**Hand-over after site visit: outdoor security patrol robot**

The customer guards business parks and depots at night with too few people. They want a wheeled security patrol robot that drives set routes by itself, films all round, compares faces, speaks and listens, reports by radio and returns to its dock. We expect to build 60 a year.

**Routes**
- Gates and gaps: at most 1,200 mm wide, 1,400 long and 1,500 high. Mass under 150 kg without extras.
- At least 2 m/s, and 6 hours of patrol on a charge.
- Ramps up to 8 degrees: climb, stop and park there, facing either way, also when wet.
- Paving edges of 15 mm at patrol pace.
- Turn round in one sweep on a 4.5 m road.
- Rain and dust, 0 to 40 °C.

**Watching**
- Cameras at least 1,100 mm up, covering the full circle in poor light.
- The roof must carry 20 kg of optional modules.

**People**
- It must stop when it touches someone, ahead or behind, and anyone must be able to stop it by hand.
- People will lean on it: 200 N on the head or any outer edge. Trolleys will knock it: 1,000 N at front or rear.
- Guards must be able to push a dead robot aside. Passers-by must not be able to set it rolling.

**Dock (already installed)**
- 48 V, two sprung pins 80 mm apart, 240 mm above ground, on an arm reaching 100 mm out. The pins must still land if the robot stands 10 mm off.

**Our means**
Machining, printing, sheet work and welding are in house or nearby. We have regular suppliers for castings, mouldings, thermoforming, laminates, extrusions, coatings, circuit boards, drives and sensors.

## Design

**What the route asks of the machine**

I budget 120 kg, but a tally of the pieces comes nearer 136, so I calculate with 136 plus the 20 kg payload. An 8 degree ramp then needs 156 × 9.81 × sin 8° = 213 N, plus about 46 N of rolling drag. On wheels of 165 mm radius that is 43 N m. For potholes I take three times the standing wheel load, and for a kerb 860 N fore and aft at one wheel.

**Steer the wheels, don't skid them**

Skid steering needs no linkage. But turning on the spot drags all four tyres sideways: 0.8 × 1,530 N × 0.28 m = 343 N m, or about 122 N m at the wheels over a 924 mm track. That is nearly three times the ramp's demand, at every corner. So the front wheels steer and the rear ones drive.

The wheelbase is 560 mm. A servo turns a crank, and two tie rods lead to arms that point inward and rearward, so the inner wheel turns 30 degrees and the outer 21. The outer front tyre sweeps a circle of about 4.0 m.

The kingpins stand 87 mm inboard of the tyres' middles. Turning the loaded front wheels at a standstill takes about 0.8 × 364 N × 0.1 m = 29 N m at each kingpin. That is roughly 50 N m at the crank, and about 60 near full lock. The servo gives 0.64 × 50 × 0.9 = 29 N m rated and 58 peak, so the last degrees are steered while rolling. The kerb load puts 68 N m on the crank when running straight, but about 115 at full lock. The reducer is rated at 110, so near full lock the controller keeps to 1 m/s.

**Four wheels on uneven paving**

A rear axle fixed to the frame would unload one of its wheels on twisted ground, and only the rear wheels drive and brake. The axle therefore hangs on links. A welded trailing arm on a spherical bearing takes torque and side force, a radius rod leads the other end, and two dampers close to the wheels carry the load. It can rise and roll, and no two bores have to line up. In front, each wheel has two equal wishbones of laser-cut plate with turned ends.

Travel from ride height is 22 mm up in front and 20 at the rear. The payload uses 2 to 2.5 of it. At full bump the front tyres are 6 mm below the fenders' lips, and a rear one comes slightly closer when the axle also rolls, so there is no room for more.

**Drive, brake and the dead robot**

Two hub motors would need two drivers, two brakes and two releases. One 1 kW motor on a 20:1 differential gearbox needs one of each; the front brakes that ramps call for would come on top either way. It gives 3.2 × 20 × 0.87 = 56 N m against the ramp's 43, and 3,000 / 20 = 150 rpm, or 2.6 m/s.

Each half shaft runs in the side gear and in one 6204 bearing near the wheel. A pothole puts about 1,340 N on that bearing, against some 6.6 kN static rating.

The brake is applied by springs. Its hand release is a short stub on top of the brake that works only with the crew's screw-in handle. It has no latch: let go, and the brake closes.

**Frame and skin at sixty a year**

The frame is 30 × 30 × 2 steel tube, sawn, drilled and welded in a jig with laser-cut plates. The screw holes under the steering servo and the mast are finished after welding.

A laminated or thermoformed shell would need a mould for every large panel, which 60 sets don't repay. Flat facets of 2 mm aluminium can be cut, folded and welded without moulds. Deck and turret are welded separately and screwed together. Four rests carry the shell and centre it as it comes down, and six lugs hold it. Stays under the fenders carry a leaning hand. Small shapes that sheet can't give, such as the head, grilles and aerial bases, are printed in PA12.

**Eyes above the cars**

One panning camera looks one way at a time. Four fixed cameras with 110 degree lenses overlap all round and need no moving joint. They sit 1,251 mm up on a 60 × 3 aluminium tube.

A 200 N push on the head acts 809 mm above the tube's cable hole. That gives 162 N m and about 35 MPa nominal in the weakened section. The same push makes 252 N m about the ground. Lengthwise, the weight resists with 1,334 N × 0.26 m, about 350 N m, on the level, so it stays up, though the short wheelbase leaves no large margin. On an 8 degree ramp, at 120 kg, it does so only if its centre of mass lies below about 0.31 m. A longer wheelbase must be worked out for that, and widens the turning circle.

The lidar sits in a slot at the turret's front and sees about 260 degrees. Two of the four rear ultrasonic sensors look straight back.

**Touching people, touching the dock**

A rubber switch strip stands out at each end. From a creep of 0.15 m/s the robot needs 4 mm to switch, 150 × 0.05 = 7.5 mm of delay and about 4 mm of braking: 16 mm in all. The front strip leads the shell by 20 mm, and by 16 at its ends. Lidar and ultrasonic sensors must slow the robot to that creep first. The strips and a latching button on the rear slope open a safety relay, which cuts the drives and closes the brake.

The rear strip stands 83 mm behind the charging contacts, under the dock's arm. The contacts are flat over 28 mm, so a pin may land 14 mm off centre. Payload sag takes about 2 of that.

**Power, heat and wires**

Six hours at a mean 200 W is 1,200 Wh. The 48 V, 30 Ah pack holds 1,440. A steady 2 m/s takes 46 × 2 / 0.87 = 106 W for rolling, 89 for the control box and 45 for brake, headlamps and lidar: 240 W, or all 1,440 Wh, before motor losses. It lies low between the axles.

The computers, switch and radio give off 89 W in the control box. At an estimated 20 m³/h of filtered air they warm it by 13 K.

Head cables run down inside the mast. All the shell's leads end in one plug. Leads to the rear axle hang in loops, and the motor's are finely stranded because they flex.

**Assembly and service**

1. Frame, steering and front corners.
2. The rear axle, built aside, hung and squared with its radius rod.
3. Electrics, mast, control box, lidar and end panels.
4. The battery on its pan, raised from below into a floating socket.
5. The shell, lowered over the mast; then neck, head and wheels.

One hatch gives the 48 V fuses and the shell's plug, another the air filter. The battery leaves downward and forward. A repair inside the control box means lifting off head and shell.

**Verdict against the brief**

- Size: met, about 1,270 × 1,056 × 1,310 mm against 1,400 × 1,200 × 1,500.
- Mass under 150 kg: not yet shown. The tally of 136 kg leaves 14 for the changes below, whose mass must be worked out; to be weighed.
- Speed and turning: met, 2.6 m/s and about 4.0 m. The longer wheelbase and the wider front strip must fit in the 0.5 m that the road leaves.
- Six hours: 1,200 of 1,440 Wh if patrol averages 200 W, but not shown for a cold or aged pack, whose usable charge must be worked out; missed at a steady 2 m/s. The front brakes needed on ramps, if held open at 25 W each like the rear one, take another 300 Wh and bring even the 200 W patrol to 1,500, more than the pack holds, so it must grow. By how much is for the customer to say: is a patrol slower than 2 m/s enough?
- Ramps: climbing and parking nose up met: 56 N m drives and 8 × 20 = 160 brakes against 43, and the rear tyres need a grip of 259 / 794 = 0.33, where wet paving gives about 0.4. Nose down on wet paving, parking is estimated to hold to about 10 degrees, which leaves little grip for stopping there or backing up; all three to be tested. Only the rear wheels brake, through an open differential, so routes must not stop the robot on a slope with one rear wheel on ice or over a deep hole. But a safety stop can come anywhere, so stopping anywhere on ramps is missed: the front wheels need spring-applied drum brakes in their rims too, and the crew's one handle must release all the brakes together. The brakes' torque, and a release that reaches the steered wheels, must be worked out.
- Edges of 15 mm at patrol pace: to be tested. The loaded rear has about 18 mm of travel left, which is little in reserve; if it bottoms, fenders and dampers must give more.
- Cameras: height met at 1,251 mm and full circle met; low-light images to be tested.
- Driving routes alone, comparing faces, speaking, listening and radio: the devices are in the model, their software isn't; to be tested.
- Roof load: 20 kg is in the load path; to be tested. Modules only laid on the roof could fall off, so it has four M6 threads, 170 × 210 mm apart round the satellite disc. Screws on sealing washers shut them until a module is fitted.
- Leaning: mast met, at 35 MPa or about 105 with the hole's notch against 240 yield, and 24 at the foot's weld against about 100 in the softened metal; tipping on ramps not yet met; the printed head, fenders and bumper to be tested. Knocks of 1,000 N: to be tested.
- Touch stop: missed at the tyres and outer corners. Each strip is 486 mm wide on a 1,056 mm robot, so sensors alone guard the rest. At the strips it holds by calculation at creep on the level, with almost nothing spare at the front strip's ends; to be tested. Both strips must span the full width, and the front one must stand further out. Their rubber gives only 24 mm. Nose down on a wet 8 degree ramp the rear brake leaves 9.81 × (sin 10° - sin 8°) = 0.34 m/s², so braking takes at least 33 mm and the stop 45, and more as the robot gains speed before the brake closes: missed there until the front brakes are in, or the creep is slower.
- Hand stop: met, by the button at the tail or by pressing a strip. Tampering: the brake's release needs its handle, but anyone can reach the reset button, so after a reset the computer keeps the brake closed and the drive off until a guard releases the robot by radio; to be tested. Pushing a dead robot: to be tested, as someone must hold the release all the while.
- Dock: by calculation the pins land with up to 12 mm of error; to be tested. Tyre pressure also shifts the contacts' height, and the rear strip stays only 100 - 83 = 17 mm short of the dock, less the pins' travel, which must be asked of the customer.
- Rain, dust and 40 °C: to be tested. The shell sheds rain but is open below, so the battery and the power units outside the control box are sealed types.

The model that follows lacks the longer wheelbase, the front brakes, the larger pack and the full-width strips. Touch stop, braking on ramps, tipping and running time hold up its release. Only 14 kg and 130 mm of length are left for all the changes together.

design.py (build123d, millimetres) builds the pieces and their assembly, and ends with product, the parts list, where each made piece names the folder of its shop programs. Its other words: bodies: what moves as one, the first standing still; joins: how the copies of a body hold; joints: a tree, each at 0 in the pose drawn; stops: copies that meet at the end of a range; loops: pins that close a linkage; couples: gears, screws, belts and cables; rolls: how it runs on the floor; springs: their two ends; cables: drawn only; order: each copy with the way it comes from, and how far; show: about six seconds of the product at work; along: threaded on before the wire is fixed; bends: pressed aside as the other moves; carries: the load of its use; yearly: how many are made in a year; spec: the ratings, loads, sizes and flows of such a product; drives: what moves each axis; tools: tool points with their payload; unit: two parts of one bought reducer or screw. Part 1 of 6:

FILE: design.py
"""Four-wheeled security patrol robot: front steering, rear drive, a lidar turret and a mast with four cameras."""
import functools
import math
import re

from build123d import *

# The nose points to -y and +x is the robot's left. Pairs are drawn on the left, and listed left, then right.

# Wheels
TRACK, WHEELBASE = 924, 560
TYRE_D, TYRE_W, TREAD_DEEP, TREAD_BLOCKS = 330, 132, 5, 44
RIM_D, RIM_W, RIM_LIP, RIM_T = 152, 104, 11, 2  # 6 inch rim
WHEEL_PCD, WHEEL_PILOT, WHEEL_DISC = 100, 60, 4  # four M10 on a 100 circle
AXLE_Z, FRONT_Y, REAR_Y = TYRE_D / 2, -WHEELBASE / 2, WHEELBASE / 2

# Shell: 2 mm sheet; corners are (x, y) or (x, y, z) on its outer face
# The free cut edges of shell, outer panels, belly pan and bumpers are broken 0.3, and drawn square
SKIN, SEAM, LIP = 2, 0.1, 25
FENDER_X, FENDER_Z, FENDER_SLOPE = 437, 383, 12
FENDER_FRONT = [(144, -590), (266, -576), (FENDER_X, -375)]
FENDER_REAR = [(FENDER_X, 335), (266, 555), (144, 568)]
SHOULDER = (138, -347, 531)  # hood, pod and turret meet here
HOOD_SLOPE, HOOD_TIP, HOOD_CHEEK, HOOD_LIP, MOUTH_X = 13, -612, 138, 29, 118
POD_FALL = (0.2, 0.04)  # of its top: outward and rearward
POD_FRONT, POD_FOOT, POD_REAR, POD_LEDGE = (303, -299), 314, (270, 322), 30
TURRET_X, ROOF_Z, ROOF_TIP, ROOF_CORNER, ROOF_RIDGE = 112, 689, -403, -330, 70
TURRET_END, TURRET_TAIL = 387, (62, 330, 650)
SLOT_Z, BROW_Z, SLOT_END = 599, 658, -207
TAIL_SLOPE, TAIL_TIP, STOP_Y = 13, 585, 535  # rear hood and its stop button
TURRET_SCREWS_Y, TURRET_SCREW_IN = (-285, 10, 305), 19
HATCH, HATCH_HOLE, HATCH_SCREWS, HATCH_Y, HATCH_SPACER = (240, 114), (204, 72), (222, 96), 451, (4.3, 8)  # in the rear hood, over the fuses
FILTER_HATCH = (-60, 600)  # y and z of a second one, in the turret's left side, over the air filter
FOAM, GASKET, GASKET_W, WIPER_T = 3, 2, 7, 3  # foam is drawn as cut, and is squeezed by a third against hard stops
BADGE_D, BADGE_Y, BADGE_T = 94, -517, 3
DISC_D, DISC_H, DISC_Y, DISC_POSTS = 120, 17, -72, 12
MODULE_SCREWS, MODULE_WASHER = (170, 210), (6.5, 16, 3)  # M6 threads for modules, round the disc; screws on sealing washers shut them until then
GRILLE_SLOTS, GRILLE_SLOT_W, GRILLE_T, GRILLE_IN, GRILLE_SEAT = 9, 8, 3, 10, 4
GRILLE_BACK, LENS_T, LAMP_BOARD, LAMP_SCREWS, LAMP_POST, LAMP_BACK = 5, 2, (124, 30), 114, 7.2, 15  # behind the grille
RIBS, RIB_W, RIB_H, RIB_SWEEP, RIB_BASE = [(225, 172), (280, 194)], 22, 12, 47, 2  # each rib: y at the pod's edge, x of its inner end
RIB_EDGE, RIB_NOSE = 2.5, 1.5  # the chamfer on each swept edge and the height of each inner end, as a feather edge doesn't print
GLUE_BED, GRILLE_RIM, RIB_RIM = 1.5, 1, 4  # grilles and ribs lie on elastic MS polymer, as nylon grows more than aluminium; rims hide it and keep its thickness
AERIAL_AT, AERIAL_TOP, AERIAL_D, AERIAL_SLEEVE = (336, 304), 958, 15, 86
AERIAL_BASE_D, AERIAL_BASE_TOP = 44, 447
AERIAL_SCREWS, AERIAL_SEAT_T = 33, 5
N_THREAD, N_PITCH, N_JACK, N_COUPLING = 25.4 * 5 / 8, 25.4 / 24, (17, 12), (21, 12)  # N connector, 5/8-24 UNEF: the jack's thread and tail; the aerial's coupling, across and high
STAYS_Y, STAY_X, STAY_H = (-200, 0, 200), 190, 21  # on edge under the fenders
MARKER, MARKER_X = (50, 14, 3), 352  # lamp in the front lip

# Fascia, bumper and rear panel
FASCIA_X, FASCIA_TOP, FASCIA_STEP, FASCIA_FOOT, FASCIA_END = 241, 368, 308, 238, -352
FASCIA_PLAN = [(0, -578), (205, -522), (280, -434)]
APRON_PLAN = [(0, -546), (FASCIA_X, -509), (FASCIA_X, -452)]
FASCIA_TAB, FASCIA_SCREWS = (160, 28), (120, 16)  # half width and height of the flanges, and their screws
SENSOR_WINDOW, SENSOR_Z, SENSOR_Y, SENSOR_SCREWS = (84, 26), 337, -548, 60
HEADLAMP, HEADLAMP_Z, SONAR_X, SONAR_Z = (54, 22, 10), 346, 168, 326
BUMPER_TOP, BUMPER_EDGE, BUMPER_LIP, BUMPER_DEEP = 244, 217, 30, 50
BUMPER_CORNER, BUMPER_WING, BUMPER_HEEL = 262, (330, -462), (312, -456)
BRACKET_X, BUMPER_BOLTS = 124, [(105, 141), (105, 167)]
STRIP_X, STRIP_Z, STRIP_H, STRIP_OUT, STRIP_SCREWS, STRIP_LEAD_X, STRIP_LEAD_Z = 243, 201, 24, 35, (60, 200), 85, 195
REAR_PLAN, REAR_PANEL_Z, REAR_SCREWS = [(170, 535), (FASCIA_X, 470)], (190, 412), [(145, 205), (145, 328)]
REAR_BUMPER, REAR_BUMPER_Z, REAR_STRIP_Z = (250, 600), (157, 190, 214), 172  # half width and tip; foot, shelf and the flange's top
CONTACT_X, CONTACT_Z, CONTACT_D, CONTACT_BLOCK, CONTACT_SLEEVE = 40, 240, 32, (136, 48, 12), (32, 10)
CONTACT_WASHER, CONTACT_LUG, LUG_BARREL, BOOT = (8.4, 16, 1.6), (8.4, 15, 1.2), (12.6, 5.6, 14), (35, 30, 30.4)  # the barrel: off the stud, across, long
ISOLATOR_AT, DOCK_CAMERA_AT, RESET_AT, REAR_SONAR_Z, BACKING_SONAR = (-80, 305), (0, 305), (45, 305), 330, (100, 245)

# Mast, head and lidar
MAST_Y, MAST_D, MAST_WALL, COLLAR_D, COLLAR_H = 274, 60, 3, 72, 6
MAST_FLANGE_D, MAST_FLANGE_T, MAST_PCD, MAST_OUTLET_D, MAST_OUTLET_Z = 130, 10, 105, 25, 450
MAST_CAP, HEAD_SOCKET, HEAD_SOCKET_SCREWS, HEAD_PLUG = 12, (22, 32, 2, 14), 24.6, (28, 34)  # the socket: body, flange, its thickness, reach each way
NECK_D, NECK_Z, NECK_TOP, NECK_SOCKET, NECK_PCD = 108, 1106, 1166, 46, 84
HEAD_Z, HEAD_WAIST, HEAD_RIM, HEAD_TOP, HEAD_WALL = 1190, 1259, 1295, 1310, 3
HEAD_PLANS = {HEAD_Z: (104, 102, 127), HEAD_WAIST: (145, 134, 184), HEAD_TOP: (131, 123, 165)}  # from the mast to a camera's facet, the front, the side
HEAD_OPENING, LID_SCREWS = (108, 108, 148), [(158, 0), (-158, 0), (0, 116), (0, -116), (82, 82), (82, -82), (-82, 82), (-82, -82)]
LID_HOLE, LID_STOP = 5, 8  # wide for M4: the far screws of the two prints stray by 0.9
CAMERA_Z, CAMERA_WALL, CAMERA_ASIDE, CAMERA_BAY, CAMERA_SCREWS = 1251, 124, 32, (96, 86), 54
PORT_WALL, PORT_BAY, PORT_D, PORT_RINGS = 122, (100, 78), 60, (14, 28, 42)  # the round sound port between the front cameras
BEZEL_D, BEZEL_H, WINDOW_D, WINDOW_T, WINDOW_SEAT, LENS_D = 72, 22, 46, 2, 14, 30
BEZEL_NOTCHES, BEZEL_NOTCH, BEZEL_NOTCH_PCD, BEZEL_NOTCH_DEEP = 6, 16, 82, 10  # scallops round its rim
LIDAR_Y, LIDAR_Z, LIDAR_D, LIDAR_H, LIDAR_BASE, LIDAR_PINS, LIDAR_ROOM = -312, 581, 103, 72, 27, 88, 5  # the shell clears it by 5 all round and above
LIDAR_SEAT, LIDAR_SPLAY, LIDAR_FOOT = (112, 108), 20, 28  # its bracket

# Frame: 30 x 30 x 2 tube and plates
TUBE, TUBE_WALL, TUBE_R, WELD_GAP = 30, 2, 3, 0.2
THIN, PLATE, THICK = 3, 4, 8
GRIP, DOWEL_GRIP = 0.015, 0.01  # interference of press fits, on the radius
RAIL_X, LOW_RAIL_Z, TOP_RAIL_Z = 150, 140, 360
FRAME_FRONT, FRAME_REAR, REAR_POST_Y, FRONT_CROSS_Y, OUTRIGGER_Y = -440, 530, 190, -180, 380
BULKHEAD_GAP, TOP_PLATE_X, PANEL_GAP = 110, 250, 4
FRONT_PLATE_TOP, SPEAKER_Z, SPEAKER_SCREWS, REAR_PLATE_FOOT, REAR_FLANGE = 475, 437, 53, 188, 33
MAST_PLATE, PLUG_CAP = (330, 132), 3
JACK_PAD, STAND_AT, STAND_PIN = (40, 10), (265, -150), 16  # flat bars from the lower rails out to the front stands, 100 beside the belly pan; the rear stands go under the axle tubes
RIVET_NUTS = {4: (6, 9, 0.8, 10.5, 4.5), 6: (9, 13, 1.5, 14, 7.5)}  # hole, head diameter and height, length, plain neck
RIVET_HOLE, RIVET_HEAD, LID_PLAY = RIVET_NUTS[6][0], RIVET_NUTS[6][2], RIVET_NUTS[4][2]
LUGS_Y, LUG_W, LUG_TIP, LUG_FLARE, LUG_PAD = (-378, 60, 440), 50, 16, 25, (7, 24, 2)  # the lugs pass the panels 2 clear, and ride up on the pads
REST_X, REST_HORN, REST_PLAY = (205, 275), (6, 15, 10), 1  # the horn: its straight, and its lead-in, high and wide
PANEL_HOLE, LUG_HOLE, TURRET_HOLE = 7, 9, 6.6  # wide, where a screw meets a weldment
TOP_PANEL_SCREWS_Y, LOW_PANEL_SCREWS_Y = (FRONT_Y, -130, 330, 505), (-400, FRONT_Y, -130, 150)
BELLY_SCREWS_Y, TRAY_SCREWS_Y, TRAY_Y = (-370, -100, 120), (418, 480), (402, 528)
PANEL_TOP, AXLE_ARCH = 432, (212, 462, 285)
TIE_SLOT = (35, 29)  # in the side panel, below and above the tie rod at ride height

# Suspension
WISHBONE_X, WISHBONE_L, BALL_RISE = 185, 190, 55
SLEEVE_D, BUSH, BUSH_FLANGE, END_FLOAT = 26, (16, 18, 12), (24, 1), 0.3  # flanged composite bush
BALL_JOINT, BALL_CIRCLIP = (12, 26, 15, 9, 22), (26.8, 1.2, 1.75)  # GE12 FW: bore, outside, widths of ball and ring, ball; SB26: groove, thickness, width
BALL_BOSS, BALL_BOSS_H, BALL_BOSS_BORE, CLEVIS_ON_ARM = 36, 14.6, 23, 140
CLEVIS, CLEVIS_PIN, CLEVIS_HOLE, CLEVIS_TOP = 30, 22, 8.2, 34
DAMPER_L, DAMPER_D, SPRING_D, SPRING_WIRE, SPRING_SEATS = 165, 26, 44, 5, (26, 126)
DAMPER_IN, DAMPER_OUT = 15, 20  # from ride height to full bump, which is 22 at a front wheel and 20 at a rear one and leaves the tyres 6 under the fenders' lips, and to full droop
BUFFER, DAMPER_EYE = (20, 8, 3), (22, 8, 16, 10.5)  # the rubber buffer: across, free height, crush at full bump; an eye: across, wide, its ball, the ball's sleeve
# Close and open coils: 10 N/mm until the close ones touch at 220 N, then 43, which is 19 at a front wheel. At ride height the front
# springs press with 320 N and the rear with 250, so both stay seated at full droop, and the payload takes an eighth of the bump travel.
SPRING_COILS = (8.5, 2.5)
# The rear axle rises and rolls: its left trailing arm swings on a ball and takes torque and side force, and a radius rod leads its right end
SWING_L, SWING_RISE, SWING_X, SWING_H, ARM_SLEEVE_L, PIVOT_BOSS_D = 300, 10, 215, 70, 34, 24
SWING_SPACER, SWING_THREAD = 14, 22
RADIUS_END, RADIUS_ROD_AF = (12, 16, 12, 32, 22.2, 54, 33), 19  # SA12: as ROD_END
ROD_EAR, ROD_EAR_D, ROD_EAR_T = 55, (76, 32), 12  # its reach ahead of the axle; across it at the tube and at the rod
DAMPER_ARM_L, DAMPER_ARM_SLOPE, CLEVIS_FLAT = 90, 10, 1.5  # the rear dampers stand close to the wheels, so that they hold the roll too; each on a flat of its tube

# Knuckles, hubs and steering
UPRIGHT_W, UPRIGHT_Y, UPRIGHT_Z, UPRIGHT_DOWEL = 32, (-18, 32), (-40, 30), 21
STEER_ARM, ARM_T, TIE_SPACER = (45, 105), 10, 2  # the arm points inward and rearward
STEER_Y, CRANK_PIN, CRANK_HUB_D, CRANK_H, CRANK_SHAFT, CRANK_WASHER = -270, (17, 95), 36, 36, 20, (28, 3)
STEER_RANGE, STEER_STOP, TIE_ROD_AF = 26.8, 2, 17  # the inner wheel turns 30 degrees, the outer 21
SERVO_SIDE, SERVO_PILOT, SERVO_PCD, SERVO_H, SERVO_MOTOR, SERVO_PLATE_W = 80, 70, 90, (100, 90), 60, 130
BEARING, BEARING_SPLIT, SEAL_W = (20, 47, 14), 28.6, 7  # 6204, at all four wheels
HUB_FLANGE_D, HUB_FLANGE_T, HUB_BACK, HUB_NOSE, HUB_BEARINGS = 122, 12, 45, 18, (-36, -4)  # measured from the wheel's seat
STUB_COLLAR, SPINDLE_M, SPINDLE_THREAD, RELIEF = 30, 16, 28, (13, 4)
SPINDLE_SHORT, SPINDLE_WASHER = 2.5, (17, 28, 2.5)  # a shoulder ends so far short of what its nut clamps; ISO 7092, which covers a 6204's inner ring and clears its seal
ROD_END = (10, 14, 10.5, 28, 19.05, 48, 29)  # SA10: bore, ball width, eye width and diameter, ball, length, thread

# Rear axle
GEARBOX_W, GEARBOX_R, GEARBOX_OFFSET, GEARBOX_RECESS, GEAR_RATIO = 90, 60, 104, 4, 20
AXLE_TUBE_D, AXLE_TUBE_WALL, AXLE_TUBE_END, AXLE_PILOT, AXLE_FLANGE_D, AXLE_PCD = 54, 6, 444, 53, 102, 82
AXLE_DOWEL, AXLE_DOWEL_AT = (8, 20), (0, -AXLE_PCD / 2)  # clocks each half axle to the gearbox, and carries its torque
SHAFT_D, SHAFT_END_D, SHAFT_IN, REAR_HUB_BACK, REAR_HUB_D = 26, 20, 12, 30, 35
SHAFT_SEAT_D = 20.012  # m5, under the wheel bearing
AXLE_KEY, CRANK_KEY, MOTOR_KEY = (6, 25, 3.5, 2.8), (6, 32, 3.5, 2.8), (5, 20, 3, 2.3)  # DIN 6885: width, length, depth in shaft and hub
CIRCLIP = (49.5, 1.75, 4.4)  # DIN 472: groove, thickness, width
MOTOR_D, MOTOR_L, MOTOR_PCD, MOTOR_PILOT, MOTOR_SHAFT = 80, 140, 98, 60, 14
BRAKE_D, BRAKE_L, BRAKE_PCD, BRAKE_BORE, BRAKE_FLANGE, BRAKE_DISC, ENCODER_D, ENCODER_L = 103, 49.8, 90, 31, 7, 7, 40, 22
BRAKE_LEVER, LEVER_BOSS, LEVER_SWING, LEVER_GROOVE = 72, 14, 25, (99, 41, 5)  # a stub on top of the brake, for the crew's screw-in handle; its groove: across, from, wide

# Electrics
BATTERY, BATTERY_Y, BATTERY_FEET, STRAPS_Y, STRAP_W, STRAP_FOOT = (210, 310, 200), 8, (160, 260), (-60, 70), 40, 21
PACK_PLUG, PACK_PLUG_Y, PACK_PINS, PACK_SOCKET, PACK_SOCKET_SCREWS, PACK_SOCKET_GAP = (92, 16, 12), 135, 112, (130, 30, 30), 80, 2.5
PACK_LEADS = dict(plus=-45, common=-25, charge_plus=-10, charge_minus=5, can=20, minus=45)
SHELL_SOCKET, SHELL_SOCKET_SCREWS, SHELL_NOSE, SHELL_PLUG_H = (84, 28, 24), 106, (70, 16, 10), 28
SHELL_INLETS = {name: 15 * k - 30 for k, name in enumerate("right_aerial lamps satellite stop left_aerial".split())}
SHELL_OUTLETS = dict(left_pod=(30, -8), left_marker=(20, -8), satellite=(0, -8), right_pod=(-30, -8), left_aerial=(30, 8), stop=(10, 8), right_aerial=(-30, 8))
BOX_X, BOX_Y, BOX_H, LID_LIP, MOUNT_X, MOUNT_H = 135, (-205, 215), 100, 24, 112, 20
GROMMET_X, GROMMET_Z, PANEL_GROMMET, LEAD_GROMMET = 80, 445, (26, 20), (9, 6)  # hole and bore
BOX_GROMMET, GROMMET_PITCH, GROMMET_SLIT = (50, 6.4), 10, 0.2  # the wall's hole, which passes every plug, and a way
ENTRY, ENTRY_SCREWS, ENTRY_SEAT, ENTRY_SQUEEZE = (72, 60, 12), (58, 44), (56, 10), 1.5  # the split frame round each grommet
GROMMET_WAYS = [(i * GROMMET_PITCH, j * GROMMET_PITCH) for i in range(-2, 3) for j in range(-2, 3) if abs(i) + abs(j) < 3]
FAN, FAN_T, FAN_SCREWS, INLET_Y, OUTLET_Z = 60, 25, 50, -120, 440  # air comes in through the lid, over the computer, and leaves by the rear wall
GUARD_T, GUARD_FOOT, FILTER_H, FILTER_WALL = 8, 2, 20, 1.5
BOARD, BOARD_AT, BOARD_T, BOARD_LIFT = (170, 100), (-40, 95), 1.6, 8
BOARD_SCREWS = [(x, y) for x in (-80, 0, 80) for y in (-24, 24)]
BOARD_PLUGS = {name: (20 * (k % 8) - 70, -40 if k < 8 else 40) for k, name in enumerate(
    "supply front_can computer computer_can front_sonar headlamps front_fan face rear_can rear_sonar brake rear_fan shell_lamps service relay".split())}
# Bought boxes: size, pitch of their M4 feet, and the sockets in their tops
UNITS = {
    "computer": ((150, 110, 48), (130, 90), {name: (15 * k - 60, 42) for k, name in enumerate("satellite speaker camera power can network dock microphone imu".split())}),
    "face": ((80, 110, 43), (60, 90), dict(power=(-25, 42), network=(-25, 22), a=(25, 42), b=(8, 42), c=(-8, 42), d=(25, 22))),
    "switch": ((130, 60, 28), (110, 0), dict(power=(-44, 0), lidar=(-22, 0), computer=(0, 0), face=(22, 0), radio=(44, 0))),
    "radio": ((100, 60, 28), (80, 0), dict(power=(-33, 0), network=(-11, 0), right=(11, 0), left=(33, 0))),
    "relay": ((24, 110, 43), (0, 94), {name: (0, 15 * k - 45) for k, name in enumerate("strip board reset inhibit button coil rear_strip".split())}),
    "imu": ((38, 44, 18), (0, 30), dict(data=(0, 0))),
    "drive": ((130, 90, 33), (110, 70), dict(plus=(-52, 34), minus=(-31, 34), pack=(-10, 34), inhibit=(10, 34), can=(31, 34), encoder=(52, 34), motor=(8, -32))),
    "contactor": ((56, 80, 43), (0, 64), dict(feed=(-15, 25), drive=(15, 25), steering=(15, -25), coil=(-15, -25))),
    "fuse": ((26, 90, 23), (0, 74), dict(battery=(0, -25), load=(0, 25))),
    "branch": ((46, 90, 28), (0, 74), {f"{name}_{end}": (x, y) for name, x in (("converters", -15), ("steering", 0), ("charge", 15)) for end, y in (("in", 20), ("out", -25))}),
    "steering": ((90, 80, 30), (70, 60), dict(plus=(-30, 28), motor=(0, 28), encoder=(30, 28), minus=(30, -28), angle=(-30, -28), can=(0, -28))),
    "converter24": ((70, 80, 30), (0, 60), dict(plus=(24, 28), minus=(0, 28), out=(-24, 28), loop=(24, -28), steering=(-24, -28))),
    "converter12": ((70, 80, 30), (0, 60), dict(feed=(0, -28), switch=(15, 28), radio=(-15, 28))),
}
IN_BOX = dict(computer=(-45, -105), face=(85, -105), switch=(-55, -5), radio=(75, -5), relay=(70, 105), imu=(110, 95))
ON_TRAY = dict(drive=(77, 465), contactor=(-108, 465), fuse=(-60, 465), branch=(-18, 465))  # all fuses lie under the hatch
MOTOR_TIE, LEAD_TIE, TIE_HOLE, TIE_DROP = (85, 410), (118, 410), 6.5, 16.5  # they anchor the rear axle's cables under the tray
ON_FRONT_PLATE = dict(steering=(0, 245), converter24=(-90, 245), converter12=(90, 245))
SOCKET_D, SOCKET_H, MOTOR_SOCKET_D = 12, 6, 22
PHASE_LEAD, HALL_LEAD = 5, 4  # the drive motor's leads are single and finely stranded, as they flex with the axle

# Threads: pitch, tap drill, clearance hole
THREADS = {3: (0.5, 2.5, 3.4), 4: (0.7, 3.3, 4.5), 5: (0.8, 4.2, 5.5), 6: (1, 5, 6.6), 8: (1.25, 6.8, 9), 10: (1.5, 8.5, 11), 12: (1.75, 10.2, 13), 16: (2, 14, 16.3)}
CLINCH = {4: (5.4, 7.9, 2), 5: (6.4, 8.7, 2), 6: (8.7, 11, 4)}  # self-clinching nuts: hole, body, height

# Sizes that follow from these
RAIL_IN, RAIL_OUT, FRAME_FOOT, FRAME_TOP = RAIL_X - TUBE / 2, RAIL_X + TUBE / 2, LOW_RAIL_Z - TUBE / 2, TOP_RAIL_Z + TUBE / 2
PANEL_X, BELLY_Z, TRAY_Z = RAIL_OUT + RIVET_HEAD, FRAME_FOOT - RIVET_HEAD, FRAME_TOP + RIVET_HEAD
BOX_Z, MAST_FOOT, NOSE_Y = TRAY_Z + MOUNT_H, FRAME_TOP + THICK, FRAME_FRONT - THIN
DECK_Z, OUTRIGGER_X = FRAME_TOP + TUBE, TOP_PLATE_X - PLUG_CAP  # the shell stands on the top plate and the outrigger, which are level and of one width
TOP_PLATE_Z, LUG_X = DECK_Z - PLATE, PANEL_X + SKIN + LUG_PAD[2]
KINGPIN_X, SEAT_X = WISHBONE_X + WISHBONE_L, TRACK / 2 - WHEEL_DISC / 2
ARM_Z, BALL_SPACER = AXLE_Z + UPRIGHT_Z[1], BALL_RISE + UPRIGHT_Z[0] - BALL_JOINT[2] / 2
TIE_Z, SERVO_PLATE_Z = ARM_Z - TIE_SPACER - ROD_END[1] / 2, ARM_Z + CRANK_H + 2
TIE_Y, TIE_L = STEER_Y + CRANK_PIN[1], KINGPIN_X - STEER_ARM[0] - CRANK_PIN[0]
MOTOR_CABLE = PHASE_LEAD * (1 + math.sqrt(2))  # across the bundle of four leads
SWING_Y, SWING_Z = REAR_Y - SWING_L, AXLE_Z + SWING_RISE
RECESS_X, AXLE_BEARING_X = GEARBOX_W / 2 - GEARBOX_RECESS, SEAT_X - REAR_HUB_BACK - BEARING[2]
FRONT_EYE = Vector(WISHBONE_X + CLEVIS_ON_ARM, FRONT_Y, AXLE_Z + BALL_RISE + THICK / 2 + CLEVIS_PIN)
FRONT_TOP_EYE = Vector(FRONT_EYE.X - math.sqrt(DAMPER_L**2 - (TOP_PLATE_Z - CLEVIS_PIN - FRONT_EYE.Z) ** 2), FRONT_Y, TOP_PLATE_Z - CLEVIS_PIN)
BOSS_X = SWING_X - BALL_JOINT[2] / 2 - SWING_SPACER  # the face of each pivot boss, and of the rod's ear
DAMPER_ARM_ROOT, DAMPER_ARM_WAY = Vector(RAIL_OUT, REAR_Y, TOP_RAIL_Z), Vector(1, 0, 0).rotate(Axis.Y, DAMPER_ARM_SLOPE)
REAR_TOP_EYE, REAR_EYE_Z = DAMPER_ARM_ROOT + DAMPER_ARM_WAY * (DAMPER_ARM_L + CLEVIS_PIN), AXLE_Z + AXLE_TUBE_D / 2 - CLEVIS_FLAT + CLEVIS_PIN
REAR_EYE = Vector(REAR_TOP_EYE.X + math.sqrt(DAMPER_L**2 - (REAR_TOP_EYE.Z - REAR_EYE_Z) ** 2), REAR_Y, REAR_EYE_Z)


# ---------------------------------------------------------------- helpers

UP = (Align.CENTER, Align.CENTER, Align.MIN)
DOWN = (Align.CENTER, Align.CENTER, Align.MAX)
X, Y, Z = Vector(1, 0, 0), Vector(0, 1, 0), Vector(0, 0, 1)
SIDES = (1, -1)


def sin(angle):
    return math.sin(math.radians(angle))


def cos(angle):
    return math.cos(math.radians(angle))


def tan(angle):
    return math.tan(math.radians(angle))


def aim(at, z_dir=Z, x_dir=None):
    """A place: the piece's origin at a point, its z along a direction."""
    return Location(Plane(origin=at, x_dir=x_dir, z_dir=z_dir))


def flip(point, side=-1):
    """A left-hand point or direction, on that side."""
    point = Vector(point)
    return Vector(side * point.X, point.Y, point.Z)


def flipped(corners):
    return [flip(p) for p in corners]


def across(half):
    """A whole outline from its left half."""
    return [*map(Vector, half), *(flip(p) for p in reversed(half) if abs(Vector(p).X) > 1e-6)]


def through(a, b, c):
    a, b, c = Vector(a), Vector(b), Vector(c)
    return Plane(origin=a, x_dir=b - a, z_dir=(b - a).cross(c - a))


def upright(a, b):
    """The vertical plane through two points of the plan; it faces to the right of the way from a to b."""
    return through(a[:2], b[:2], (*a[:2], 1))


def at_x(x):
    return Plane(origin=(x, 0, 0), z_dir=X)


def at_y(y):
    return Plane(origin=(0, y, 0), z_dir=Y)


def at_z(z):
    return Plane.XY.offset(z)


def meet(*planes):
    """The corner of three planes."""
    (a, b, c), (u, v, w) = [p.z_dir for p in planes], [p.z_dir.dot(p.origin) for p in planes]
    return (b.cross(c) * u + c.cross(a) * v + a.cross(b) * w) / a.dot(b.cross(c))


def over(plane, x, y):
    return meet(plane, at_x(x), at_y(y))


def on_face(plane, point, side=1):
    """A place on a facet, with its x level."""
    normal = flip(plane.z_dir, side)
    return aim(flip(point, side), normal, Z.cross(normal) if abs(normal.Z) < 0.999 else X)


def edges_of(corners):
    return list(zip(corners, corners[1:] + corners[:1]))


def normal_of(corners):
    return sum((a.cross(b) for a, b in edges_of(corners)), Vector()).normalized()


def shares(corners, a, b):
    """The facet, turned to face as its neighbour with the edge a to b does; None if it hasn't that edge."""
    for way in (corners, corners[::-1]):
        if any((p - b).length + (q - a).length < 1 for p, q in edges_of(way)):
            return way


def inset(corners, backs):
    """A facet with each edge set back by its own amount."""
    normal = normal_of(corners)
    sides = [Plane(origin=a, z_dir=normal.cross(b - a)).offset(back) for (a, b), back in zip(edges_of(corners), backs)]
    return [meet(Plane(origin=corners[0], z_dir=normal), sides[k - 1], sides[k]) for k in range(len(corners))]


def folded(facets, out, t=SKIN, beside=()):
    """Sheet folded along the corners of its outer face, with an inside radius of one thickness. The first facet faces
    out; each of the others hangs on the first one that it touches. Other shared edges, also with the facets of
    the pieces beside it, are corner seams for the welder."""
    facets = [[Vector(p) for p in corners] for corners in facets]
    facets[0] = facets[0] if normal_of(facets[0]).dot(Vector(out)) > 0 else facets[0][::-1]
    bends = []
    for k in range(1, len(facets)):
        parent, a, b = next((i, a, b) for i in range(k) for a, b in edges_of(facets[i]) if shares(facets[k], a, b))
        facets[k] = shares(facets[k], a, b)
        bends.append((parent, k, a, b))

    def turn(corners, other, a, b):
        n, m = normal_of(corners), normal_of(other)
        return math.degrees(math.atan2(n.cross(m).dot((b - a).normalized()), n.dot(m)))

    def back(k, a, b):
        for i, other in enumerate([*facets, *beside]):
            if i != k and (other := shares(other, a, b)):
                angle = turn(facets[k], other, a, b)
                if any({i, k} == set(bend[:2]) for bend in bends):
                    return (2 * t if angle > 0 else t) * tan(abs(angle) / 2)
                return SEAM + t * tan(max(angle, 0) / 2)
        return 0

    flats = [inset(corners, [back(k, a, b) for a, b in edges_of(corners)]) for k, corners in enumerate(facets)]
    with BuildPart() as sheet:
        for corners in flats:
            plane = Plane(origin=corners[0], z_dir=normal_of(corners))
            with BuildSketch(plane):
                Polygon(*[tuple(plane.to_local_coords(p))[:2] for p in corners], align=None)
            extrude(amount=t, dir=-plane.z_dir)
        for parent, k, a, b in bends:
            along, normal, angle = (b - a).normalized(), normal_of(facets[parent]), turn(facets[parent], facets[k], a, b)
            (p, q), (s, r) = (next(e for e, f in zip(edges_of(flats[i]), edges_of(facets[i])) if (f[0] - start).length < 1e-4) for i, start in ((parent, a), (k, b)))
            relief = [t * (sum((corner - other).length < 1e-4 for bend in bends for other in bend[2:]) > 1) for corner in (a, b)]  # where two bends meet
            start, end = max(0, (r - p).dot(along)) + relief[0], min((q - p).length, (s - p).dot(along)) - relief[1]
            with BuildSketch(Plane(origin=p + along * start, x_dir=along, z_dir=along.cross(-normal))):
                Rectangle(end - start, t, align=Align.MIN)
            revolve(axis=Axis(p - normal * (2 * t if angle > 0 else -t), along if angle > 0 else -along), revolution_arc=abs(angle))
    return sheet.part


def mirrored(part):
    with BuildPart() as other:
        add(part.mirror(Plane.YZ))
    return other.part


def revolved(*corners):
    """A turned shape from its half section (r, z); a third number chamfers that corner."""
    points = []
    for before, (r, z, *edge), after in zip(corners[-1:] + corners[:-1], corners, corners[1:] + corners[:1]):
        here = Vector(r, z)
        points += [here + (Vector(*other[:2]) - here).normalized() * edge[0] for other in (before, after)] if edge else [here]
    with BuildPart() as shape:
        with BuildSketch(Plane.XZ):
            Polygon(*[(p.X, p.Y) for p in points], align=None)
        revolve(axis=Axis.Z)
    return shape.part


def clear(m):
    return THREADS[m][2]


def tapped_hole(m, deep):
    """The room of a blind thread, down from z = 0, with the tap drill's run-out and point."""
    pitch, core, _ = THREADS[m]
    return revolved((0, 0), (m / 2, 0), (m / 2, -deep), (core / 2, -deep), (core / 2, -deep - 3 * pitch), (0, -deep - 3 * pitch - 0.3 * core))


def punch(places, d, reach=2 * SKIN + 1):
    """Round holes in the piece that is being built, square to each place."""
    with Locations(*places):
        Cylinder(d / 2, 2 * reach, mode=Mode.SUBTRACT)


def pair(at, z_dir=Z, x_dir=None):
    return [aim(flip(at, side), flip(z_dir, side), None if x_dir is None else flip(x_dir, side)) for side in SIDES]


def twins(points):
    """Points of a sketch with their mirror images."""
    return [(side * x, y) for x, y in points for side in SIDES]


def whole(half):
    return [*half, *((-x, y) for x, y in reversed(half) if x)]


def ring(d, count=4, start=45):
    return [(d / 2 * cos(start + k * 360 / count), d / 2 * sin(start + k * 360 / count)) for k in range(count)]


def grid(a, b):
    return sorted({(i * a / 2 + 0, j * b / 2 + 0) for i in SIDES for j in SIDES})


def lifted(places, by, turned_over=False):
    """Places moved along their own z, and turned over to face the other way."""
    return [place * Pos(0, 0, by) * Rot(180 * turned_over, 0, 0) for place in places]


def spread(places, points, z=0):
    return [place * Pos(x, y, z) for place in places for x, y in points]


def way(place):
    return place.z_axis.direction


# ---------------------------------------------------------------- the shell's planes and corners

FENDER = Plane(origin=(FENDER_X, 0, FENDER_Z), z_dir=(sin(FENDER_SLOPE), 0, cos(FENDER_SLOPE)))
HOOD = Plane(origin=SHOULDER, z_dir=(0, -sin(HOOD_SLOPE), cos(HOOD_SLOPE)))
POD = Plane(origin=SHOULDER, z_dir=(*POD_FALL, 1))
FLANK = through(SHOULDER, Vector(SHOULDER) + Y, (TURRET_X, 0, ROOF_Z))
PROW = through((0, ROOF_TIP, ROOF_Z), SHOULDER, (TURRET_X, ROOF_CORNER, ROOF_Z))
HIP = meet(FLANK, POD, at_y(TURRET_END))  # rear hood, pod and turret meet here
TAIL = Plane(origin=HIP, z_dir=(0, sin(TAIL_SLOPE), cos(TAIL_SLOPE)))
NOSE, STERN = upright((0, HOOD_TIP), FENDER_FRONT[0]), upright(FENDER_REAR[-1], (0, TAIL_TIP))
FENDER_RIM = [over(FENDER, *p) for p in FENDER_FRONT + FENDER_REAR]
HOOD_CORNER, TAIL_CORNER = meet(HOOD, NOSE, at_x(HOOD_CHEEK)), meet(TAIL, STERN, at_x(HOOD_CHEEK + 3))
HOOD_SIDE, TAIL_SIDE = through(SHOULDER, HOOD_CORNER, FENDER_RIM[0]), through(HIP, TAIL_CORNER, FENDER_RIM[-1])
POD_FACE = upright(SHOULDER, POD_FRONT)
POD_BACK = through(HIP, over(POD, *POD_REAR), HIP + Vector(0, 20, -60))
POD_SIDE = through(over(POD, *POD_FRONT), meet(FENDER, POD_FACE, at_x(POD_FOOT)), over(POD, *POD_REAR))
FRONT_ROOT, REAR_ROOT = meet(FENDER, HOOD_SIDE, POD_FACE), meet(FENDER, TAIL_SIDE, POD_BACK)
POD_SEAT = FENDER.offset(0.6)  # the pod's square-cut edges stand on the sloping fender
CHIN_TIP = meet(PROW, HOOD, at_x(0))
RIDGE = Vector(TURRET_X, ROOF_RIDGE, ROOF_Z)
REAR_ROOF = through(flip(RIDGE), RIDGE, TURRET_TAIL)


def hanging(a, b, drop):
    return [a, b, b - Z * drop, a - Z * drop]


def prow(z):
    """The turret's front at a height: its tip and its left corner."""
    return [meet(PROW, at_z(z), at_x(0)), meet(PROW, at_z(z), FLANK)]


def slot_end(z):
    return meet(FLANK, at_z(z), at_y(SLOT_END))


def ledge(y, inward):
    """A point on the pod's top, inside the turret's foot."""
    return over(POD, meet(FLANK, POD, at_y(y)).X - inward, y)


FENDER_FACETS = [[*FENDER_RIM, REAR_ROOT, FRONT_ROOT], *(hanging(a, b, LIP) for a, b in zip(FENDER_RIM, FENDER_RIM[1:]))]
HOOD_NOSE, HOOD_LEG = over(HOOD, 0, HOOD_TIP), FENDER_RIM[0] - Z * LIP
HOOD_HALF = [[HOOD_CORNER, Vector(SHOULDER), FRONT_ROOT, FENDER_RIM[0]],
             [HOOD_NOSE, HOOD_CORNER, FENDER_RIM[0], HOOD_LEG, meet(NOSE, at_x(MOUTH_X), at_z(HOOD_LEG.Z)), meet(NOSE, at_x(MOUTH_X), HOOD) - Z * HOOD_LIP, HOOD_NOSE - Z * HOOD_LIP]]
HOOD_FACETS = [across([HOOD_NOSE, HOOD_CORNER, SHOULDER, CHIN_TIP]), *HOOD_HALF, *map(flipped, HOOD_HALF)]
TAIL_END, TAIL_LEG = over(TAIL, 0, TAIL_TIP), FENDER_RIM[-1] - Z * LIP
TAIL_HALF = [[TAIL_CORNER, HIP, REAR_ROOT, FENDER_RIM[-1]], [TAIL_END, TAIL_CORNER, FENDER_RIM[-1], TAIL_LEG, Vector(0, TAIL_TIP, TAIL_LEG.Z)]]
TAIL_FACETS = [across([TAIL_END, TAIL_CORNER, HIP]), *TAIL_HALF, *map(flipped, TAIL_HALF)]
POD_TOP = [Vector(SHOULDER), over(POD, *POD_FRONT), over(POD, *POD_REAR), HIP, ledge(TURRET_END - POD_LEDGE, POD_LEDGE), ledge(SHOULDER[1] + POD_LEDGE, POD_LEDGE)]
POD_FEET = [meet(POD_SEAT, a, b) for a, b in ((HOOD_SIDE, POD_FACE), (POD_FACE, POD_SIDE), (POD_SIDE, POD_BACK), (POD_BACK, TAIL_SIDE))]
POD_FACETS = [POD_TOP, *([POD_TOP[k], POD_TOP[k + 1], POD_FEET[k + 1], POD_FEET[k]] for k in range(3))]
FLANK_FACETS = [[Vector(SHOULDER), HIP, RIDGE, prow(ROOF_Z)[1], prow(BROW_Z)[1], slot_end(BROW_Z), slot_end(SLOT_Z), prow(SLOT_Z)[1]],
                [RIDGE, HIP, Vector(TURRET_TAIL)], [Vector(SHOULDER), HIP, *POD_TOP[4:]]]
BROW = [*prow(ROOF_Z), *prow(BROW_Z)[::-1]]
ROOF_FACETS = [across([*prow(ROOF_Z), RIDGE]), across([RIDGE, TURRET_TAIL]), BROW, flipped(BROW), across([TURRET_TAIL, HIP + (Vector(TURRET_TAIL) - HIP) * 0.005])]
CHIN = [*prow(SLOT_Z), Vector(SHOULDER), CHIN_TIP]
CHIN_FACETS = [CHIN, flipped(CHIN)]
LINER_FACETS = [across([*prow(SLOT_Z), slot_end(SLOT_Z)]), across([slot_end(SLOT_Z), slot_end(BROW_Z)])]
SOFFIT_FACETS = [across([*prow(BROW_Z), slot_end(BROW_Z)])]


def both(facets):
    return [*facets, *map(flipped, facets)]


def tray(plan, top, foot, sides):
    """A shelf with that many sides hanging from its left and its right rim, and a flange that rises at its back."""
    rim = [Vector(*p, top) for p in [*plan, (FASCIA_TAB[0], NOSE_Y - SKIN)]]
    return [across(rim), *both([hanging(rim[k], rim[k + 1], top - foot) for k in range(sides)]), hanging(rim[-1], flip(rim[-1]), -FASCIA_TAB[1])]


FASCIA_FRONT, FASCIA_CORNER, APRON_FRONT = upright(*FASCIA_PLAN[:2]), upright(*FASCIA_PLAN[1:]), upright(*APRON_PLAN[:2])
BUMPER_BACK, BUMPER_FACE = APRON_FRONT.offset(SKIN), APRON_FRONT.offset(BUMPER_DEEP)
BUMPER_RIDGE = [meet(BUMPER_BACK, at_x(x), at_z(BUMPER_TOP)) for x in (0, FASCIA_X + 3 * SKIN)]
BUMPER_RIM = [*(meet(BUMPER_FACE, at_x(x), at_z(BUMPER_EDGE)) for x in (0, BUMPER_CORNER)), Vector(*BUMPER_WING, BUMPER_EDGE)]
BUMPER_SLOPE = through(BUMPER_RIM[0], BUMPER_RIM[1], BUMPER_RIDGE[0])
REAR_CORNER, FRONT_LIP = upright(*REAR_PLAN[::-1]), upright(*FENDER_FRONT[1:])
POD_WINDOW = POD_FACETS[1] if normal_of(POD_FACETS[1]).Y < 0 else POD_FACETS[1][::-1]


# ---------------------------------------------------------------- what stands on the shell and the panels


def on_faces(plane, *points):
    return [on_face(plane, point, side) for side in SIDES for point in points]


TURRET_SCREW_SEATS = on_faces(POD, *(ledge(y, TURRET_SCREW_IN) for y in TURRET_SCREWS_Y))
AERIAL_FEET = pair(over(FENDER, *AERIAL_AT), Z, X)
AERIAL_TOPS = pair((*AERIAL_AT, AERIAL_BASE_TOP), Z, X)
AERIAL_SCREW_SEATS = spread([foot * Rot(0, FENDER_SLOPE, 0) for foot in AERIAL_FEET], ring(AERIAL_SCREWS))
MARKERS = on_faces(FRONT_LIP, meet(FRONT_LIP, FENDER, at_x(MARKER_X)) - Z * (LIP / 2 + SKIN))
HEADLAMPS = on_faces(FASCIA_CORNER, (Vector(FASCIA_PLAN[1]) + Vector(FASCIA_PLAN[2])) / 2 + Z * HEADLAMP_Z)
SONARS = on_faces(FASCIA_FRONT, meet(FASCIA_FRONT, at_x(SONAR_X), at_z(SONAR_Z))) + on_faces(REAR_CORNER, (Vector(REAR_PLAN[0]) + Vector(REAR_PLAN[1])) / 2 + Z * REAR_SONAR_Z)
SONARS += pair((BACKING_SONAR[0], REAR_PLAN[0][1], BACKING_SONAR[1]), Y)  # these look straight back
STRIP_SEATS = on_faces(BUMPER_FACE, *(meet(BUMPER_FACE, at_x(x), at_z(STRIP_Z)) for x in STRIP_SCREWS))
STRIP_LEAD = on_face(BUMPER_FACE, meet(BUMPER_FACE, at_x(STRIP_LEAD_X), at_z(STRIP_Z)))
REAR_STRIP = Pos(0, REAR_BUMPER[1] + BUMPER_RIM[0].Y, REAR_STRIP_Z - STRIP_Z) * Rot(0, 0, 180)  # the same strip, turned round
REAR_STRIP_SEATS, REAR_STRIP_LEAD = [REAR_STRIP * seat for seat in STRIP_SEATS], REAR_STRIP * STRIP_LEAD
BADGE, DISC, STOP_BUTTON = on_face(HOOD, over(HOOD, 0, BADGE_Y)), Pos(0, DISC_Y, ROOF_Z), on_face(TAIL, over(TAIL, 0, STOP_Y))
MODULE_SEATS = spread([DISC], grid(*MODULE_SCREWS))
HATCH_SEATS = [on_face(TAIL, over(TAIL, 0, HATCH_Y)), on_face(FLANK, meet(FLANK, at_y(FILTER_HATCH[0]), at_z(FILTER_HATCH[1])))]
HATCH_HOLES = grid(*HATCH_SCREWS) + grid(0, HATCH_SCREWS[1])
GRILLES = [aim(flip(sum(POD_WINDOW, Vector()) / 4, side), flip(POD_FACE.z_dir, side), flip(POD_TOP[1] - POD_TOP[0], side) * side) for side in SIDES]
SENSOR_SEAT = Pos(0, SENSOR_Y, FASCIA_TOP - SKIN)
FASCIA_SEATS = [aim((x, NOSE_Y, z), -Y) for x, z in twins([(FASCIA_SCREWS[0], shelf + FASCIA_SCREWS[1]) for shelf in (FASCIA_STEP, FASCIA_TOP)])]
BUMPER_SEATS = [aim((x, NOSE_Y, z), -Y) for x, z in twins(BUMPER_BOLTS)]
REAR_SEATS = [aim((x, REAR_PLAN[0][1], z), Y) for x, z in twins(REAR_SCREWS)]
CONTACT_SEAT, ISOLATOR, DOCK_CAMERA, RESET_BUTTON = (aim((x, REAR_PLAN[0][1], z), Y, X) for x, z in ((0, CONTACT_Z), ISOLATOR_AT, DOCK_CAMERA_AT, RESET_AT))
CONTACT_SCREWS = grid(0, CONTACT_BLOCK[1] / 2)


# ---------------------------------------------------------------- shell: folded sheet, its corner seams welded and dressed


@functools.cache
def make_left_fender():
    with BuildPart() as fender:
        add(folded(FENDER_FACETS, Z, beside=HOOD_FACETS + TAIL_FACETS))
        punch([on_face(FENDER, over(FENDER, *AERIAL_AT))], 20)  # aerial lead
        punch(AERIAL_SCREW_SEATS[:4], clear(3))
        punch(MARKERS[:1], 8.5)
    return fender.part


def make_right_fender():
    return mirrored(make_left_fender())


def make_hood():
    with BuildPart() as hood:
        add(folded(HOOD_FACETS, Z, beside=both(FENDER_FACETS) + CHIN_FACETS))
    return hood.part


def cut_hatch(seat):
    """A hatch's opening and the holes of its nuts, in the piece that is being built."""
    punch(spread([seat], HATCH_HOLES), CLINCH[4][0])
    with BuildSketch(seat) as opening:
        RectangleRounded(*HATCH_HOLE, 8)
    extrude(opening.sketch, amount=2 * SKIN, both=True, mode=Mode.SUBTRACT)


def make_rear_hood():
    with BuildPart() as hood:
        add(folded(TAIL_FACETS, Z, beside=both(FENDER_FACETS)))
        punch([STOP_BUTTON], 22.3)
        cut_hatch(HATCH_SEATS[0])
    return hood.part


def grille_outline(inward):
    """The pod's front face less a margin, seen from the left grille."""
    return [tuple(Plane(GRILLES[0]).to_local_coords(p))[:2] for p in inset(POD_WINDOW, [inward] * 4)]


@functools.cache
def make_left_pod():
    with BuildPart() as pod:
        add(folded(POD_FACETS, Z))
        with BuildSketch(GRILLES[0]) as window:
            Polygon(*grille_outline(GRILLE_IN + GRILLE_SEAT), align=None)
            fillet(window.vertices(), 2)
        extrude(amount=2 * SKIN, both=True, mode=Mode.SUBTRACT)
        punch(TURRET_SCREW_SEATS[:3], TURRET_HOLE)
    return pod.part


def make_right_pod():
    return mirrored(make_left_pod())


@functools.cache
def turret_side():
    with BuildPart() as side:
        add(folded(FLANK_FACETS, X, beside=ROOF_FACETS + CHIN_FACETS + LINER_FACETS + SOFFIT_FACETS))
        punch(TURRET_SCREW_SEATS[:3], CLINCH[5][0])
    return side.part


def make_left_turret_side():
    with BuildPart() as side:
        add(turret_side())
        cut_hatch(HATCH_SEATS[1])
    return side.part


def make_right_turret_side():
    return mirrored(turret_side())


def make_roof():
    with BuildPart() as roof:
        add(folded(ROOF_FACETS, Z, beside=both(FLANK_FACETS) + SOFFIT_FACETS))
        punch([DISC], clear(16))
        punch(MODULE_SEATS, CLINCH[6][0])
        punch([on_face(REAR_ROOF, over(REAR_ROOF, 0, MAST_Y))], MAST_D + 4)
    return roof.part


def make_chin():
    with BuildPart() as chin:
        add(folded(CHIN_FACETS, -Y, beside=both(FLANK_FACETS) + LINER_FACETS + HOOD_FACETS))
    return chin.part


def make_slot_liner():
    with BuildPart() as liner:
        add(folded(LINER_FACETS, Z, beside=both(FLANK_FACETS) + CHIN_FACETS + SOFFIT_FACETS))
        punch([Pos(0, LIDAR_Y, SLOT_Z)], LIDAR_D + 2 * LIDAR_ROOM)
    return liner.part

def make_soffit():
    with BuildPart() as soffit:
        add(folded(SOFFIT_FACETS, -Z, beside=both(FLANK_FACETS) + ROOF_FACETS + LINER_FACETS))
    return soffit.part


def make_deck_lug():  # its tip is flared to lead the shell in
    top = over(FENDER.offset(-SKIN), LUG_X + THIN, 0).Z - TOP_RAIL_Z - SEAM
    knee, tip = Vector(LUG_W / 4, -LUG_TIP, THIN), Vector(0, -cos(LUG_FLARE), sin(LUG_FLARE)) * LUG_TIP
    blade = across([knee, knee + Y * LUG_TIP / 2, (LUG_W / 2, top - 12, THIN), (LUG_W / 2, top, THIN)])
    with BuildPart() as lug:
        add(folded([blade, across([knee, knee + tip])], Z, THIN))
        punch([Location()], LUG_HOLE)
    return lug.part


def make_lug_pad():
    return make_ring(*LUG_PAD)


def make_deck_rest():  # stands on the frame and carries the shell; its horn centres the shell as it comes down
    under, side, (straight, lead, flare) = FENDER.offset(-SKIN - SEAM), TOP_PLATE_X + REST_PLAY, REST_HORN
    inner, outer = ((x, over(under, x, 0).Z - DECK_Z) for x in REST_X)
    with BuildPart() as rest:
        with BuildSketch():
            Polygon(inner, (REST_X[0] + flare, 0), (side, 0), (side, -straight), (side + flare, -straight - lead), (side + flare + 5, -straight - lead), outer, align=None)
        extrude(amount=THIN / 2, both=True)
    return rest.part


def make_fender_stay():  # carries a hand's weight from the fender's lip in under the pod
    length = (FENDER_X - SKIN - 1 - STAY_X) / cos(FENDER_SLOPE)
    with BuildPart() as stay:
        with BuildSketch() as flat:
            Polygon((0, 0), (0, -6), (length / 3, -STAY_H), (length + STAY_H * tan(FENDER_SLOPE), -STAY_H), (length, 0), align=None)
            chamfer(flat.vertices().group_by(Axis.Y)[-1].sort_by(Axis.X)[-1], 4)
        extrude(amount=THIN / 2, both=True)
    return stay.part


def make_hatch():
    with BuildPart() as hatch:
        with BuildSketch():
            RectangleRounded(*HATCH, 9)
            holes(HATCH_HOLES, clear(4))
        extrude(amount=THIN)
    return hatch.part


def make_hatch_gasket():
    with BuildPart() as gasket:
        with BuildSketch():
            RectangleRounded(*(side + 2 * GASKET_W for side in HATCH_HOLE), 8 + GASKET_W)
            RectangleRounded(*HATCH_HOLE, 8, mode=Mode.SUBTRACT)
        extrude(amount=FOAM)
    return gasket.part


def make_mast_wiper():  # under the roof; its lip sheds the rain from the mast
    return make_ring(MAST_D - 1, COLLAR_D + 8, WIPER_T)


def make_lidar_wiper():  # on the slot's floor; its lip grips the lidar's base
    return make_ring(LIDAR_D - 1, LIDAR_D + 2 * (LIDAR_ROOM + GASKET_W), WIPER_T)


def make_badge():
    with BuildPart() as badge:
        Cylinder(BADGE_D / 2, BADGE_T, align=UP)
    return badge.part


@functools.cache
def make_left_grille():
    outline, field = grille_outline(GRILLE_IN), grille_outline(GRILLE_IN + GRILLE_SEAT + 4)
    low, high = sorted(sorted(field, key=lambda p: p[1])[:2]), sorted(sorted(field, key=lambda p: p[1])[2:])
    sill, head = [Vector(p) for p in low], [Vector(p) for p in high]
    with BuildPart() as grille:
        with BuildSketch() as face:
            Polygon(*outline, align=None)
            fillet(face.vertices(), 3)
        extrude(amount=GRILLE_T)
        extrude(offset(face.sketch, -GRILLE_RIM, mode=Mode.PRIVATE), amount=GLUE_BED, mode=Mode.SUBTRACT)
        with BuildSketch(Plane.XY.offset(GLUE_BED)) as spigot:  # locates it in the pod's window
            Polygon(*grille_outline(GRILLE_IN + GRILLE_SEAT + 0.3), align=None)
            fillet(spigot.vertices(), 2)
        extrude(amount=-GRILLE_BACK - GLUE_BED)
        with BuildSketch():
            for k in range(GRILLE_SLOTS):
                share = (k + 1.15) / (GRILLE_SLOTS + 1.3)
                a, b = (line[0] + (line[1] - line[0]) * share for line in (sill, head))
                with Locations((a + b) / 2):
                    RectangleRounded((b - a).length, GRILLE_SLOT_W, 1.5, rotation=math.degrees(math.atan2(b.Y - a.Y, b.X - a.X)))
        extrude(amount=2 * GRILLE_T, both=True, mode=Mode.SUBTRACT)
        with Locations(*spread([Pos(0, 0, -LAMP_BACK)], grid(LAMP_SCREWS, 0))):  # posts for the lamp board
            Cylinder(LAMP_POST / 2, LAMP_BACK - GRILLE_BACK, align=UP)
            Cylinder(1.15, 10, align=UP, mode=Mode.SUBTRACT)
    return grille.part


def make_right_grille():
    return mirrored(make_left_grille())


def make_lamp_lens():
    """Shuts all slots of a grille from behind; the right one is turned over."""
    with BuildPart() as lens:
        with BuildSketch() as flat:
            Polygon(*grille_outline(GRILLE_IN + GRILLE_SEAT + 0.8), align=None)
            fillet(flat.vertices(), 2)
            holes(grid(LAMP_SCREWS, 0), LAMP_POST + 0.6)
        extrude(amount=LENS_T)
    return lens.part


def make_lamp_board():
    with BuildPart() as board:
        with BuildSketch():
            Rectangle(*LAMP_BOARD)
            with Locations(*grid(LAMP_SCREWS, 0)):
                Circle(1.6, mode=Mode.SUBTRACT)
        extrude(amount=BOARD_T)
    return board.part


@functools.cache
def make_left_tail_trim():
    side = POD_SIDE if POD_SIDE.z_dir.X > 0 else POD_SIDE.reverse()

    def swept(y):
        return Plane(origin=(POD_REAR[0], y, 0), x_dir=(cos(RIB_SWEEP), -sin(RIB_SWEEP), 0), z_dir=(-sin(RIB_SWEEP), -cos(RIB_SWEEP), 0))

    def band(y, proud, inward):
        cut = swept(y)
        outer, foot = (POD.offset(proud), side.offset(proud)), FENDER.offset(1)
        corners = [meet(a, b, cut) for a, b in ((POD, at_x(inward)), (POD, side), (side, foot), (outer[1], foot), outer, (outer[0], at_x(inward + proud)), (POD.offset(RIB_NOSE), at_x(inward)))]
        with BuildSketch(cut) as section:
            Polygon(*[tuple(cut.to_local_coords(p))[:2] for p in corners], align=None)
        return section.sketch

    with BuildPart() as trim:
        loft([band(y + 1, RIB_BASE, RIBS[1][1] + RIB_H) for y, _ in RIBS], ruled=True)
        for y, inward in RIBS:
            loft([band(y, RIB_H, inward), band(y + RIB_W, RIB_H, inward)], ruled=True)
        uprights = trim.edges().filter_by(lambda edge: abs((edge % 0.5).Z) > 0.9 and edge.length > RIB_W)
        crests = uprights.filter_by(lambda edge: side.to_local_coords(edge.center()).Z > RIB_H / 2).sort_by(Axis.Y)
        chamfer([*crests[::2], uprights.sort_by(Axis.Y)[-1]], RIB_EDGE)  # each rib's leading edge, and the heel of the last
        for y, inward in RIBS:  # the glue's beds, on the pod's top and on its side
            for seat, start, end in ((POD, at_x(inward), side), (side, POD, FENDER)):
                sole = [meet(seat, edge, swept(at)) for edge, at in ((start, y), (end, y), (end, y + RIB_W), (start, y + RIB_W))]
                with BuildSketch(seat):
                    Polygon(*[tuple(seat.to_local_coords(p))[:2] for p in inset(sole, [RIB_RIM] * 4)], align=None)
                extrude(amount=GLUE_BED, mode=Mode.SUBTRACT)
    return trim.part


def make_right_tail_trim():
    return mirrored(make_left_tail_trim())


def make_aerial_base():
    high, slope = AERIAL_BASE_TOP - over(FENDER, *AERIAL_AT).Z, Rot(0, FENDER_SLOPE, 0)
    with BuildPart() as base:
        add(revolved((clear(16) / 2, -10), (AERIAL_BASE_D / 2, -10), (AERIAL_BASE_D / 2, high, 1.5), (clear(16) / 2, high)))
        hexagon(19.5, high - AERIAL_SEAT_T, -high - 10, Mode.SUBTRACT)  # holds the jack while its nut and the aerial are screwed on
        split(bisect_by=Plane(slope), keep=Keep.TOP)
        with Locations(*spread([slope], ring(AERIAL_SCREWS))):
            Cylinder(1.15, 11, align=UP, mode=Mode.SUBTRACT)
    return base.part


def make_mast_collar():
    slope = Plane(origin=(0, 0, 0), z_dir=REAR_ROOF.z_dir)
    with BuildPart() as collar:
        add(revolved((MAST_D / 2 + 0.5, -10), (COLLAR_D / 2, -10), (COLLAR_D / 2, COLLAR_H + 3, 4), (MAST_D / 2 + 0.5, COLLAR_H + 3)))
        split(bisect_by=slope, keep=Keep.TOP)
    return collar.part


# ---------------------------------------------------------------- fascia, bumper and rear panel


def make_fascia():
    with BuildPart() as fascia:
        add(folded(tray(FASCIA_PLAN, FASCIA_TOP, FASCIA_STEP + 1, 2), Z))
        for seat in on_faces(FASCIA_FRONT, (*FASCIA_PLAN[0], SENSOR_Z)):  # the sensor's window, half in each side
            with Locations(seat):
                Box(SENSOR_WINDOW[0], SENSOR_WINDOW[1], 2 * SKIN + 0.2, mode=Mode.SUBTRACT)
        punch(HEADLAMPS + SONARS[:2], clear(16))
        punch(FASCIA_SEATS[2:], clear(6))
        punch(spread([SENSOR_SEAT], grid(SENSOR_SCREWS, 0)), clear(4))
    return fascia.part


def make_apron():
    facets = tray(APRON_PLAN, FASCIA_STEP, FASCIA_FOOT, 2)
    for k, side in ((2, 1), (4, -1)):  # the sides run on toward the wheels
        facets[k][2:3] = [flip((FASCIA_X, FASCIA_END, z), side) for z in (FASCIA_STEP - 8, FASCIA_FOOT)]
    with BuildPart() as apron:
        add(folded(facets, Z))
        punch(FASCIA_SEATS[:2], clear(6))
    return apron.part


def make_bumper():
    top = [*BUMPER_RIDGE, BUMPER_RIM[1], BUMPER_RIM[0]]
    wing = [BUMPER_RIDGE[1], over(through(BUMPER_RIDGE[1], *BUMPER_RIM[1:]), *BUMPER_HEEL), BUMPER_RIM[2], BUMPER_RIM[1]]
    with BuildPart() as bumper:
        add(folded(both([top]) + both([wing]) + both([hanging(*BUMPER_RIM[k:k + 2], BUMPER_LIP) for k in (0, 1)]), Z, THIN))
        punch(STRIP_SEATS, clear(4))
        punch([STRIP_LEAD], 8)
    return bumper.part
